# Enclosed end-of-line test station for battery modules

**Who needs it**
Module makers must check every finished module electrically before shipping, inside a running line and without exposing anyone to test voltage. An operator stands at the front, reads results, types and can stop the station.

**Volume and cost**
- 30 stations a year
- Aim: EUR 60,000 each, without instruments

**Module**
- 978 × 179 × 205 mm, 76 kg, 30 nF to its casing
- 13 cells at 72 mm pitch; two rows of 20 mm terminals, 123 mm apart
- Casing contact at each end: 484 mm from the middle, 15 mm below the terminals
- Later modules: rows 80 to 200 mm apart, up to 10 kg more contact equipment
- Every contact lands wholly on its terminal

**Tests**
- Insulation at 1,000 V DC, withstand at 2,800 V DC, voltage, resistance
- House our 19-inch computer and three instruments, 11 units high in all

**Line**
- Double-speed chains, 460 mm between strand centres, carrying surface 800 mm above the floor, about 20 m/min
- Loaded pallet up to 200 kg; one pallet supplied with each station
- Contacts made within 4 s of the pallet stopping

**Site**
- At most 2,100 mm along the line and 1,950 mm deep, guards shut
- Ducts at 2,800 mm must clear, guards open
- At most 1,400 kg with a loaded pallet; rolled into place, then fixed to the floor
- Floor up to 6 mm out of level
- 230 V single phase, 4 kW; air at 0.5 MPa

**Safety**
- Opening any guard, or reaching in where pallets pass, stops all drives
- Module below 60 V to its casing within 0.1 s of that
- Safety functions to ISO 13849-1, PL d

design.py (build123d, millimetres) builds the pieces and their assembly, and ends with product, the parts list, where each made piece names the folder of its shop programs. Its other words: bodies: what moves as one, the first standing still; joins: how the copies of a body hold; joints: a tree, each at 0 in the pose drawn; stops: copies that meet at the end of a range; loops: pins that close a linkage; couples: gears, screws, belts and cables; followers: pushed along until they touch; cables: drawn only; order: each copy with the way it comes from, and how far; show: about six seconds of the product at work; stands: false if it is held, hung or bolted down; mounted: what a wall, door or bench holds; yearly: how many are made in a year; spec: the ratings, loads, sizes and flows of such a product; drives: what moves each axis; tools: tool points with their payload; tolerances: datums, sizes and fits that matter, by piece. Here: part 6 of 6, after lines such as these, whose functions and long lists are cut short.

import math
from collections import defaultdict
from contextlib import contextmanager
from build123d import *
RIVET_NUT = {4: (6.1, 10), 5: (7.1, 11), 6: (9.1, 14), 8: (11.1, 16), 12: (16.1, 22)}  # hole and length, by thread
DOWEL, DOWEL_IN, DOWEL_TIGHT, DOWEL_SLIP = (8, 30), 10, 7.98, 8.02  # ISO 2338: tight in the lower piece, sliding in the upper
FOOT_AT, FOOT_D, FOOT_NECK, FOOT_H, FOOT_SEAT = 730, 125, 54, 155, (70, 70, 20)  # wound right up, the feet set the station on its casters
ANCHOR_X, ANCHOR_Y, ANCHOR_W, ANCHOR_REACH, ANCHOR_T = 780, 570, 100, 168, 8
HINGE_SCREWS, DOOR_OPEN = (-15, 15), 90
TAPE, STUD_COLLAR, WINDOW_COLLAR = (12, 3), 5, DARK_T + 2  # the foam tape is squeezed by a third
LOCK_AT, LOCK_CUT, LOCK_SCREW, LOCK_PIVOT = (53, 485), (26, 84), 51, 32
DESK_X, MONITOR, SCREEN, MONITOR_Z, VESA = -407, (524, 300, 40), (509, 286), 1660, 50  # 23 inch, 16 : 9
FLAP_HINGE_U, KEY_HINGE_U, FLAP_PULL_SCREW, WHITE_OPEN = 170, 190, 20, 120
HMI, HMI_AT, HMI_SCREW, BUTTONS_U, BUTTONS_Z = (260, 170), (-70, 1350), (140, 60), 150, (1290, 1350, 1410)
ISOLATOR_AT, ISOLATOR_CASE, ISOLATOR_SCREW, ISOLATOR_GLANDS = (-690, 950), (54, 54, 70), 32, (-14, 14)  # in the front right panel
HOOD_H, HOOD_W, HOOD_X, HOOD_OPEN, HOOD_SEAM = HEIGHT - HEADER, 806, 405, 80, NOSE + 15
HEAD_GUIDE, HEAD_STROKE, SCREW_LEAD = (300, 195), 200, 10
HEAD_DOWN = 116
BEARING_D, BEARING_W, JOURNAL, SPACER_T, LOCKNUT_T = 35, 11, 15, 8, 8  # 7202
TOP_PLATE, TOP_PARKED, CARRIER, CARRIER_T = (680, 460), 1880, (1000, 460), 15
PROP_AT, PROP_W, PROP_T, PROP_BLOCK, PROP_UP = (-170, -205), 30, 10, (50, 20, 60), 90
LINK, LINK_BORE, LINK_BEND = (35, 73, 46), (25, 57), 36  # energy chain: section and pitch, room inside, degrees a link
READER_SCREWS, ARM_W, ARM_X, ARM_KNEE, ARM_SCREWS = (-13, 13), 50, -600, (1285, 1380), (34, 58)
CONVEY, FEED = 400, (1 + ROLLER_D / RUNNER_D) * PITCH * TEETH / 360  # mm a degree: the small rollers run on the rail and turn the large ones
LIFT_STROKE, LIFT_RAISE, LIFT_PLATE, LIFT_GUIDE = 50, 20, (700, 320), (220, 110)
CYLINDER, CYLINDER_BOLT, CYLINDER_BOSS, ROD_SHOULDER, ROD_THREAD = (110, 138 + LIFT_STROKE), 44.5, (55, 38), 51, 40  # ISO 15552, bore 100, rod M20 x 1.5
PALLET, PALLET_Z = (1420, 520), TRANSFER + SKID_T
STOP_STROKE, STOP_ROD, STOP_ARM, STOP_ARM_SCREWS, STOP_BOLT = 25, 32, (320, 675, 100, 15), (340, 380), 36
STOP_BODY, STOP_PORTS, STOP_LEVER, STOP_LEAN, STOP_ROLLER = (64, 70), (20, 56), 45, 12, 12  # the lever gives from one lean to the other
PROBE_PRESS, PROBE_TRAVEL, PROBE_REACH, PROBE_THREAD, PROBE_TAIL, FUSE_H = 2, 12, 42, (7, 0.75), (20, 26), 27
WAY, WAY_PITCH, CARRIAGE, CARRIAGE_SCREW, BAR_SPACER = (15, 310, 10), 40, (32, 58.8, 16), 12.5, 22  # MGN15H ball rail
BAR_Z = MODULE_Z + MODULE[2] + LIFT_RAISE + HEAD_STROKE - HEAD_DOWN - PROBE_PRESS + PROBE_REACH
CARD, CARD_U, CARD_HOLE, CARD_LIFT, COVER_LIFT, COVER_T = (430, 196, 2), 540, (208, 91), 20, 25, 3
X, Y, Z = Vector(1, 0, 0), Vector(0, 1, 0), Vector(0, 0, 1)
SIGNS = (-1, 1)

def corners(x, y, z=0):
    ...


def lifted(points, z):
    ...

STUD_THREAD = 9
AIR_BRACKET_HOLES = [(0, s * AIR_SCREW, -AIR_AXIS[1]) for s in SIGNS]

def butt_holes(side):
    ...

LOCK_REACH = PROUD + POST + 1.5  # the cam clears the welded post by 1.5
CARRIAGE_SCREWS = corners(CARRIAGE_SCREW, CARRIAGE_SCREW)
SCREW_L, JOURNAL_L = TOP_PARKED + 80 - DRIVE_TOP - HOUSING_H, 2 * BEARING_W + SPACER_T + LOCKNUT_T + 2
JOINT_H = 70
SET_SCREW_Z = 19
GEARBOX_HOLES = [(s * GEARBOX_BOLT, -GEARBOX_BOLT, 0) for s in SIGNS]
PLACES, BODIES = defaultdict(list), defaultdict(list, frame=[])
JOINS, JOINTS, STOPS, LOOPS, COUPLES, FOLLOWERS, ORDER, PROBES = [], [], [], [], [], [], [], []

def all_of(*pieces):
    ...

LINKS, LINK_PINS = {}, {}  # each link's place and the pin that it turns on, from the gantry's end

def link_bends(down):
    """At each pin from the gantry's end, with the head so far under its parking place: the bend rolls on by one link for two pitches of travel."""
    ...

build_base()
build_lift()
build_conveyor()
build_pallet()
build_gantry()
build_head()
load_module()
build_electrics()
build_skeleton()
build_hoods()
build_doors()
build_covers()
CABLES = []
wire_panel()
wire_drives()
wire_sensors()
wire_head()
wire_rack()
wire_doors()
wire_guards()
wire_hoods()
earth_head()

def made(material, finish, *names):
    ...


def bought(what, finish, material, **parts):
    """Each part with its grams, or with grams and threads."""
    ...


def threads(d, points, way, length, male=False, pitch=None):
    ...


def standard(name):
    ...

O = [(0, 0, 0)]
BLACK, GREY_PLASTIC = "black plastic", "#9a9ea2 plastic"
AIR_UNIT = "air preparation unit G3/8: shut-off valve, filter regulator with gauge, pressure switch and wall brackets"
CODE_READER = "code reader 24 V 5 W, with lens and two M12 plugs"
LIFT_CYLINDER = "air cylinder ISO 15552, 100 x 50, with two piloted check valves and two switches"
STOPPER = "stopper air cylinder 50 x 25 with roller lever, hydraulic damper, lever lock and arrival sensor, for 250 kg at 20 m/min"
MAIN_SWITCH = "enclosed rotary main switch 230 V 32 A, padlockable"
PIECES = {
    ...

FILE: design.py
    **made("case-hardening steel 16MnCr5", "steel", "Round pin", "Diamond pin", "Skid pin"),
    **made("FR4", "green", "Switching card"),
    **bought("levelling foot M20, 125 base, 20 kN", "chrome", "steel", Levelling_foot=(1400, threads(20, [(0, 0, FOOT_H)], -Z, FOOT_H - FOOT_NECK, True))),
    **bought("low castor, 75 x 40 wheel, 750 kg", "zinc steel", "steel", Caster_fork=870), **bought("low castor, 75 x 40 wheel, 750 kg", "#b8b8b8 plastic", "PA6", Caster_wheel=180),
    **bought("concealed weld-on door hinge, 90 deg", "zinc steel", "steel", Hinge_arm=95, Hinge_lug=30),
    **bought("rear-mounted butt hinge 50 x 44, 90 deg", "#c4c4c8 paint", "zinc", Butt_leaf_fixed=(55, threads(4, butt_holes(1), Z, 6)), Butt_leaf_moving=(45, threads(4, butt_holes(-1), Z, 6))),
    **bought("rear-mounted torque hinge 50 x 44, 0.7 N m, 120 deg", "#c4c4c8 paint", "zinc", Friction_leaf_fixed=(60, threads(4, butt_holes(1), Z, 6)), Friction_leaf_moving=(45, threads(4, butt_holes(-1), Z, 6))),
    **bought("gas spring 15/6, 120 N", BLACK, "steel", Strut_tube=110), **bought("gas spring 15/6, 120 N", "chrome", "steel", Strut_rod=55),
    **bought("shoulder screw ISO 7379, 8 x 20, M6", "blackened steel", "steel", Shoulder_screw=(15, threads(6, O, -Z, 11, True))),
    **bought("shoulder screw ISO 7379, 8 x 10, M6", "blackened steel", "steel", Prop_pivot=(11, threads(6, O, -Z, 11, True))),
    **bought("weld stud M4 with spacer collar", "steel", "steel", Weld_stud=(3, threads(4, [(0, 0, STUD_COLLAR + STUD_THREAD)], -Z, STUD_THREAD, True))),
    **bought("weld stud M4 with spacer collar, 7 high", "steel", "steel", Window_stud=(5, threads(4, [(0, 0, WINDOW_COLLAR + STUD_THREAD)], -Z, STUD_THREAD, True))),
    **bought("self-adhesive EPDM foam tape 12 x 3", "black rubber", "foam", Foam_tape=3),
    **bought("inductive safety switch, 24 V, two channels, with magnetic catch 60 N", "#e0b820 plastic", "PBT-GF30", Guard_switch=90),
    **bought("clip-on edge grip, PVC edge trim with steel core for 1 to 2 sheet, cut to 138", BLACK, "PVC", Door_grip=7),
    **bought("magnetic catch 12 N", BLACK, "PA6", Flap_catch=18),
    **{f"Curtain {end}": {"bought": f"safety light curtain {end}, 1000 high without blind zone, 14 resolution, with muting and fixed blanking, 24 V", "finish": "#e0b820 paint", "material": "aluminium", "grams": 750} for end in ("emitter", "receiver")},
    **bought("photoelectric muting sensor with background suppression, on its tab, 24 V", "#e0b820 plastic", "PBT-GF30", Muting_sensor=45),
    **bought("swing handle lock", BLACK, "zinc", Lock_case=(260, threads(4, [(0, s * LOCK_SCREW, 0) for s in SIGNS], Z, 6))),
    **bought("swing handle lock", "chrome", "zinc", Lock_handle=(120, threads(5, [(0, 0, -LOCK_REACH - 2.8)], Z, 12))),
    **bought("cam for 8 square spindle", "zinc steel", "steel", Lock_cam=25),
    **bought("recessed snap-in pull 120 x 55", "#ececec plastic", "ABS", Hood_pull=25), **bought("recessed snap-in pull 80 x 28", "#c8c8c8 plastic", "ABS", Flap_pull=9),
    **bought("lip handle 62 with brass inserts", "#e4e4e4 plastic", "PA6", Flap_handle=(16, threads(4, [(s * FLAP_PULL_SCREW, 0, 0) for s in SIGNS], Z, 6))),
    **bought("LED status light bar 24 V 5 W", "#a8f060 plastic", "PC", Light_strip=230),
    **bought("23 inch panel monitor, picture 509 x 286, 24 V 25 W", BLACK, "ABS", Monitor=(3400, threads(4, corners(VESA, VESA, -MONITOR[2]), Z, 10))),
    **bought("double-sided foam tape 8 x 1, die-cut frame", "black rubber", "foam", Screen_tape=4),
    **bought("flanged spacer sleeve 4.3 x 6 x 5", "zinc steel", "steel", Flap_sleeve=1.5), **bought("flanged spacer sleeve 3.2 x 4.5 x 3", "zinc steel", "steel", Cover_sleeve=0.4),
    **bought("monitor cover glass", "#8cf0ec plastic", "glass", Screen=700),
    **bought("10 inch touch panel 24 V 8 W", BLACK, "ABS", Touch_panel=(1000, threads(4, corners(*HMI_SCREW), Z, 6))),
    **bought("keyboard with touch pad, USB", BLACK, "ABS", Keyboard=500),
    **bought("emergency stop button 22 mm with guard ring, two channels", "#263c3c plastic", "PA6", Stop_button=(140, threads(22, O, -Z, 20, True, 1))),
    **bought("lit push button 22 mm, 24 V", "#30a040 plastic", "PA6", Push_button=(45, threads(22, O, -Z, 20, True, 1))),
    **bought("ring nut M22 x 1", BLACK, "PA6", Button_nut=(3, threads(22, O, Z, 6, False, 1))),
    **bought(AIR_UNIT, "aluminium", "aluminium", Air_bracket=(70, threads(5, AIR_BRACKET_HOLES, Z, 10)), Pressure_switch=100, **{"Shut-off valve": 220}),
    **bought(AIR_UNIT, "#281c90 paint", "aluminium", Regulator_body=230), **bought(AIR_UNIT, "white plastic", "PC", Regulator_knob=25, Filter_bowl=90, Pressure_gauge=45),
    **bought(AIR_UNIT, BLACK, "PA6", Regulator_bonnet=45, Bowl_drain=35, **{"Shut-off knob": 8}),
    **bought(CODE_READER, "aluminium", "aluminium", Code_reader=(380, threads(4, [(0, v, 0) for v in READER_SCREWS], Z, 8))),
    **bought(CODE_READER, BLACK, "PA6", Reader_connector=40), **bought(CODE_READER, "#701818 plastic", "glass", Reader_lens=6),
    **bought("flanged linear ball bushing LMF25LUU", "steel", "steel", Ball_bushing=540),
    **bought("clamp collar, 25 bore", "blackened steel", "steel", Clamp_collar=100),
    **bought("urethane damping ring 26 x 40 x 10", "#d89020 rubber", "rubber", Damping_ring=9),
    **bought("angular contact bearing 7202 2RS", "steel", "steel", Bearing_outer_ring=30, Bearing_inner_ring=16),
    **bought("precision locknut M15 x 1", "blackened steel", "steel", Locknut=(19, threads(15, O, -Z, LOCKNUT_T, False, 1))),
    **bought("ground spacer ring 15 x 22 x 8", "steel", "steel", Bearing_spacer=13),
    **bought("ball screw 20 x 10 with nut SFU2010, ends machined", "steel", "steel", Ball_screw=(880, threads(15, [(0, 0, -JOURNAL_L)], Z, 15, True, 1)), Ball_nut=420),
    **bought("disc coupling with clamp hubs, 14 to 12", "aluminium", "aluminium", Coupling=85),
    **bought("servo motor 400 W 1.27 N m 3000 rpm, 24 V brake, absolute encoder", BLACK, "aluminium", Servo_case=1250),
    **bought("servo motor 400 W 1.27 N m 3000 rpm, 24 V brake, absolute encoder", "steel", "steel", Servo_rotor=550),
    **bought("index plunger M12, 6 pin, spring loaded", "zinc steel", "steel", Index_plunger=(20, threads(12, [(0, 0, -1)], -Z, PROP_BLOCK[1] - 1, True))),
    **bought("index plunger M12, 6 pin, spring loaded", BLACK, "steel", Index_pin=14),
    **bought("miniature ball rail MGN15, 310 long, with two carriages MGN15H", "steel", "steel", Ball_rail=330, Ball_carriage=(92, threads(3, lifted(CARRIAGE_SCREWS, CARRIAGE[2]), -Z, 4))),
    **bought("energy chain 25 x 57, 46 pitch, R75, with divider and pivoting tie-down ends", BLACK, "PA6", Chain_end_fixed=35, Chain_link=38, Chain_end_moving=35),
    **bought("star knob M6 x 25", BLACK, "PA6", Star_knob=(25, threads(6, O, -Z, 25, True))),
    **bought("coaxial spring probe 30 A, 12 travel, 5.4 N at 2 mm, M7", "gold", "brass", Probe_barrel=(18, threads(PROBE_THREAD[0], O, Z, PROBE_TAIL[0], True, PROBE_THREAD[1])), Probe_plunger=4),
    **bought("spring probe with long plain tip 4 wide, 12 travel, 5.4 N at 2 mm, M7", "gold", "brass", Casing_barrel=(18, threads(PROBE_THREAD[0], O, Z, PROBE_TAIL[0], True, PROBE_THREAD[1])), Casing_plunger=5),
    **bought("screw-on probe terminal M7 with a fuse in each lead, 2 A, 125 V DC", "#d02020 plastic", "PA6", Probe_fuse=(5, threads(PROBE_THREAD[0], O, Z, 6, False, PROBE_THREAD[1]))),
    **bought("circular connector with right-angle plug, 32 pins, insulating shell for 6 kV", BLACK, "PA6", Probe_socket=(70, threads(24, O, -Z, CARRIER_T, True, 1.5))),
    **{name.replace("_", " "): {"bought": what, "finish": "nickel", "material": "brass", "grams": 30, "threads": threads(12, O, -Z, 22, True, 1)}
       for name, what in (("Limit_switch", "inductive proximity switch M12, 4 mm on all metals, 24 V"), ("Thermometer", "infrared thermometer M12, 24 V, IO-Link"), ("Photoelectric_sensor", "photoelectric sensor M12, 24 V"),
                          ("Casing_socket", "single-pole connector M12, 6 kV"))},
    **bought(LIFT_CYLINDER, "aluminium", "aluminium", Lift_cylinder=(3400, threads(10, corners(CYLINDER_BOLT, CYLINDER_BOLT), -Z, 17))),
    **bought(LIFT_CYLINDER, "chrome", "steel", Lift_piston=(1200, threads(20, [(0, 0, ROD_SHOULDER + ROD_THREAD)], -Z, ROD_THREAD, True, 1.5))),
    **bought("floating rod joint M20 x 1.5", "blackened steel", "steel", Floating_joint=(900, threads(20, O, Z, 30, False, 1.5) + threads(12, [(0, 0, JOINT_H)], -Z, 24))),
    **bought(STOPPER, "aluminium", "aluminium", Stop_cylinder=1000), **bought(STOPPER, "chrome", "steel", Stop_piston=900), **bought(STOPPER, "blackened steel", "steel", Stop_lever=100),
    **bought("double-speed chain, 38.1 pitch, 54 links", "#3868c8 plastic", "steel", Chain=2600),
    **bought("sprocket, 10 teeth, 38.1 pitch, 25 bore", "blackened steel", "steel", Sprocket=(1100, threads(6, [(25, 0, SET_SCREW_Z)], -X, 12.5))),
    **bought("parallel key DIN 6885, 8 x 7 x 28", "steel", "steel", Key=11),
    **bought("slot nut 8, M6", "zinc steel", "steel", Slot_nut=(13, threads(6, [(0, 0, 2)], -Z, 7))),
    **bought("two-bolt flange bearing unit, 25 bore, sealed", "#305838 paint", "cast iron", Flange_bearing_housing=520),
    **bought("two-bolt flange bearing unit, 25 bore, sealed", "steel", "steel", Flange_bearing_ring=(130, threads(6, [(17, 0, 31.5)], -X, 4.5))),
    **bought("geared motor 400 W, 50:1 worm, 25 hollow shaft", "#4070b0 paint", "aluminium", Gearmotor_case=(9200, threads(8, GEARBOX_HOLES, Z, 14))),
    **bought("geared motor 400 W, 50:1 worm, 25 hollow shaft", "steel", "steel", Gearmotor_sleeve=800),
    **bought("inductive proximity switch, block type, 15 mm, 24 V", "#e07020 plastic", "PBT-GF30", Pallet_sensor=110), **bought("RFID tag reader, 24 V, IO-Link", "#e0b820 plastic", "PBT-GF30", Tag_reader=110),
    **bought("RFID data carrier 10 x 4.5, for flush mounting in steel", BLACK, "PA6", Data_tag=1),
    **bought("drill bush DIN 179, 20 x 30 x 20", "steel", "steel", Skid_bush=60), **bought("drill bush DIN 179, 16 x 26 x 16", "steel", "steel", Lift_bush=41),
    **bought("eye bolt DIN 580 M16, shank cut to 18", "zinc steel", "steel", Eye_bolt=(280, threads(16, O, -Z, 18, True))),
    "Module": {"bought": "battery module, 13 prismatic cells", "finish": "#2848b0 plastic", "material": "aluminium", "grams": 76000, "prop": True},
    **bought("top hat rail 35 x 7.5", "zinc steel", "steel", Din_rail=280), **bought("slotted wiring duct 40 x 60", GREY_PLASTIC, "PVC", Wiring_duct=260),
    **bought("cable duct 40 x 40", GREY_PLASTIC, "PVC", Cable_duct=170),
    **bought("hexagon spacer M3 x 25, male and female", "nickel", "brass", Cover_post=(5, threads(3, O, -Z, 6, True) + threads(3, [(0, 0, COVER_LIFT)], -Z, 8))),
    **bought("programmable controller 24 V 12 W", "#4c5860 plastic", "PC", Controller=600), **bought("input and output module 24 V, 16 in, 16 out, with IO-Link ports", "#4c5860 plastic", "PC", Input_output_module=300),
    **bought("configurable safety relay 24 V, 20 inputs, with muting, PL d", "#e0c020 plastic", "PC", Safety_relay=300), **bought("Ethernet switch 24 V 5 W", "#4c5860 plastic", "PC", Network_switch=300),
    **bought("cell voltage and resistance module, five fused channels isolated to 4 kV, 24 V", "aluminium", "aluminium", Cell_meter=380),
    **bought(MAIN_SWITCH, "#e0c020 plastic", "PC", Main_switch=(280, threads(4, corners(ISOLATOR_SCREW, ISOLATOR_SCREW), Z, 6))), **bought(MAIN_SWITCH, "#c03028 plastic", "PC", Switch_handle=40),
    **bought("residual current breaker 230 V 25 A 30 mA, type B", "white plastic", "PC", Residual_current_breaker=220),
    **bought("circuit breaker 230 V 16 A", "white plastic", "PC", Circuit_breaker=120), **bought("contactor 18 A, coil 24 V", GREY_PLASTIC, "PC", Contactor=480),
    **bought("power supply 230 V to 24 V 10 A", "aluminium", "aluminium", Power_supply=1000), **bought("terminal blocks, 16 ways", GREY_PLASTIC, "PA6", Terminal_strip=180),
    **bought("fuse terminal blocks 5 x 20 with return level, 12 ways, quick-acting fuses: one of 4 A, the others 2 A", GREY_PLASTIC, "PA6", Fuse_terminals=240),
    **bought("servo drive 230 V 400 W with safe torque off and built-in braking resistor 40 W", BLACK, "PC", Servo_drive=950),
    **bought("inverter 230 V 400 W with safe torque off", BLACK, "PC", Inverter=1000),
    **bought("valve manifold, two 5/3 solenoid valves 24 V, spring-centred, both ports vented in the middle, with silencers", "aluminium", "aluminium", Valve_manifold=800),
    **bought("safety exhaust valve G1/4, two monitored channels, 24 V, vents when off", "#e0b820 paint", "aluminium", Dump_valve=750),
    **bought("cable gland M25", BLACK, "PA6", Cable_gland=(20, threads(25, O, -Z, 12, True, 1.5))), **bought("gland nut M25", BLACK, "PA6", Gland_nut=(4, threads(25, O, Z, 6, False, 1.5))),
    **bought("19 inch industrial computer, 4U, 230 V 250 W", "#303438 paint", "steel", Computer=14000),
    **bought("19 inch insulation and withstand tester, 3U, 6 kV DC 20 mA, with interlock input, 230 V 500 W", "#d8d4c8 paint", "steel", Withstand_tester=15000),
    **bought("19 inch AC resistance meter, 2U, 300 V, 230 V 30 W", "#b8c4d0 paint", "steel", Resistance_meter=4500),
    **bought("19 inch multimeter, 2U, 6.5 digits, 230 V 30 W", "#d8d4c8 paint", "steel", Multimeter=4500),
    **bought("rubber grommet, 16 bore, for a 22 hole", "black rubber", "rubber", Grommet=2),
    **bought("rubber cable bush, 5 bore, 40 long, for a 9 hole", "black rubber", "rubber", Cable_bush=2),
    **bought("spacer sleeve 6.2 x 8 x 9", "zinc steel", "steel", Sleeve=1.4),
    **bought("spacer washer 5.3 x 15, 2 to 4 thick", "zinc steel", "steel", Roof_shim=3.6),
    **{f"Rivet nut M{d}": {"bought": f"knurled rivet nut M{d}, flush head", "finish": "zinc steel", "material": "steel", "threads": threads(d, O, -Z, long)} for d, (_, long) in RIVET_NUT.items()},
    "Clinch nut": {"bought": "CLINCH M5"},
    "Dowel": {"bought": "ISO2338 {}x{}".format(*DOWEL)},
    "Washer M12": {"bought": "ISO7089 M12"},
    "Standoff": {"bought": f"STANDOFF M3x{CARD_LIFT}"},
    **{name: standard(name) for name in PLACES if name.startswith(("Screw M", "Nut M"))},
}

FEED_TURN, DAMPED_TURN = int(CONVEY / FEED), math.ceil(2 * STOP_LEVER * math.sin(math.radians(STOP_LEAN)) / FEED)
UPPER_LINK, LOWER_LINK = HEAD_DOWN - LINK[2], HEAD_DOWN + LINK[2]  # where the next link enters the energy chain's bend


def head_to(down, seconds, pressed=0):
    at_rest, now = link_bends(HEAD_DOWN), link_bends(down)
    links = {name: round(now[k] - at_rest[k], 2) for name, k in LINK_PINS.items()}
    return {"move": {"head": HEAD_DOWN - down, **links, **dict.fromkeys(PROBES, pressed)}, "seconds": seconds, "steady": True}


product = {
    "name": "Enclosed battery module end-of-line test station",
    "yearly": 30,
    "pieces": PIECES,
    "bodies": dict(BODIES),
    "joins": JOINS,
    "joints": JOINTS,
    "stops": STOPS,
    "loops": LOOPS,
    "couples": COUPLES,
    "followers": FOLLOWERS,
    "drives": [
        {"joint": "conveyor drive", "by": ["Gearmotor case-1", "Gearmotor sleeve-1"], "rated": 40, "peak": 80, "speed": 125},
        {"joint": "pallet stop", "by": ["Stop cylinder-1", "Stop piston-1"], "rated": 580, "peak": 980, "speed": 100},
        {"joint": "lift", "by": ["Lift cylinder-1", "Lift piston-1"], "rated": 3900, "peak": 3900, "speed": 50, "brake": True},  # its check valves, which shut when both lines are vented
        {"joint": "head", "by": ["Servo case-1", "Servo rotor-1"], "rated": 720, "peak": 2150, "speed": 150, "brake": True},
    ],
    "tools": [{"on": "Head carrier-1", "at": [0, 0, BAR_Z - PROBE_REACH], "payload_kg": 10}, {"on": "Lift plate-1", "at": [0, 0, PALLET_Z], "payload_kg": 200}],
    "stands": False,
    "mounted": all_of("Anchor foot", "Levelling foot"),  # M12 floor anchors through the brackets' slots hold it down on its feet
    "tolerances": {"together": [["Column foot", "Column pad"], ["Gantry plate", "Column cap"], ["Deck", "Leg cap"], ["Drive plate", "Bridge seat"]]},
    "cables": CABLES,
    "order": ORDER,
    "show": [
        {"move": {"window door": DOOR_OPEN, "front left hood": HOOD_OPEN, "front right hood": HOOD_OPEN, "keyboard flap": DOOR_OPEN}, "seconds": 0.8},
        head_to(UPPER_LINK, 0.15), head_to(0, 0.2),
        {"move": {"conveyor drive": -FEED_TURN, "stop lever": -2 * STOP_LEAN}, "seconds": 0.7},
        {"move": {"conveyor drive": -DAMPED_TURN}, "seconds": 0.7},
        {"move": {"conveyor drive": 0, "stop lever": 0}, "seconds": 0.2},
        {"move": {"lift": LIFT_STROKE}, "seconds": 0.6},
        head_to(UPPER_LINK, 0.35), head_to(LOWER_LINK, 0.45), head_to(HEAD_STROKE - PROBE_PRESS, 0.25),
        head_to(HEAD_STROKE, 0.15, PROBE_PRESS),
        {"light": True, "seconds": 0.5},
        head_to(HEAD_STROKE - PROBE_PRESS, 0.15),
        head_to(LOWER_LINK, 0.15), head_to(UPPER_LINK, 0.35), head_to(0, 0.3),
        {"move": {"lift": 0, "pallet stop": -STOP_STROKE}, "seconds": 0.6},
        {"move": {"conveyor drive": FEED_TURN}, "seconds": 0.8},
    ],
    "spec": {"grams": 1240000, "size": [2 * (ANCHOR_X + ANCHOR_REACH), None, None], "volts": 230, "watts": 4000},
}
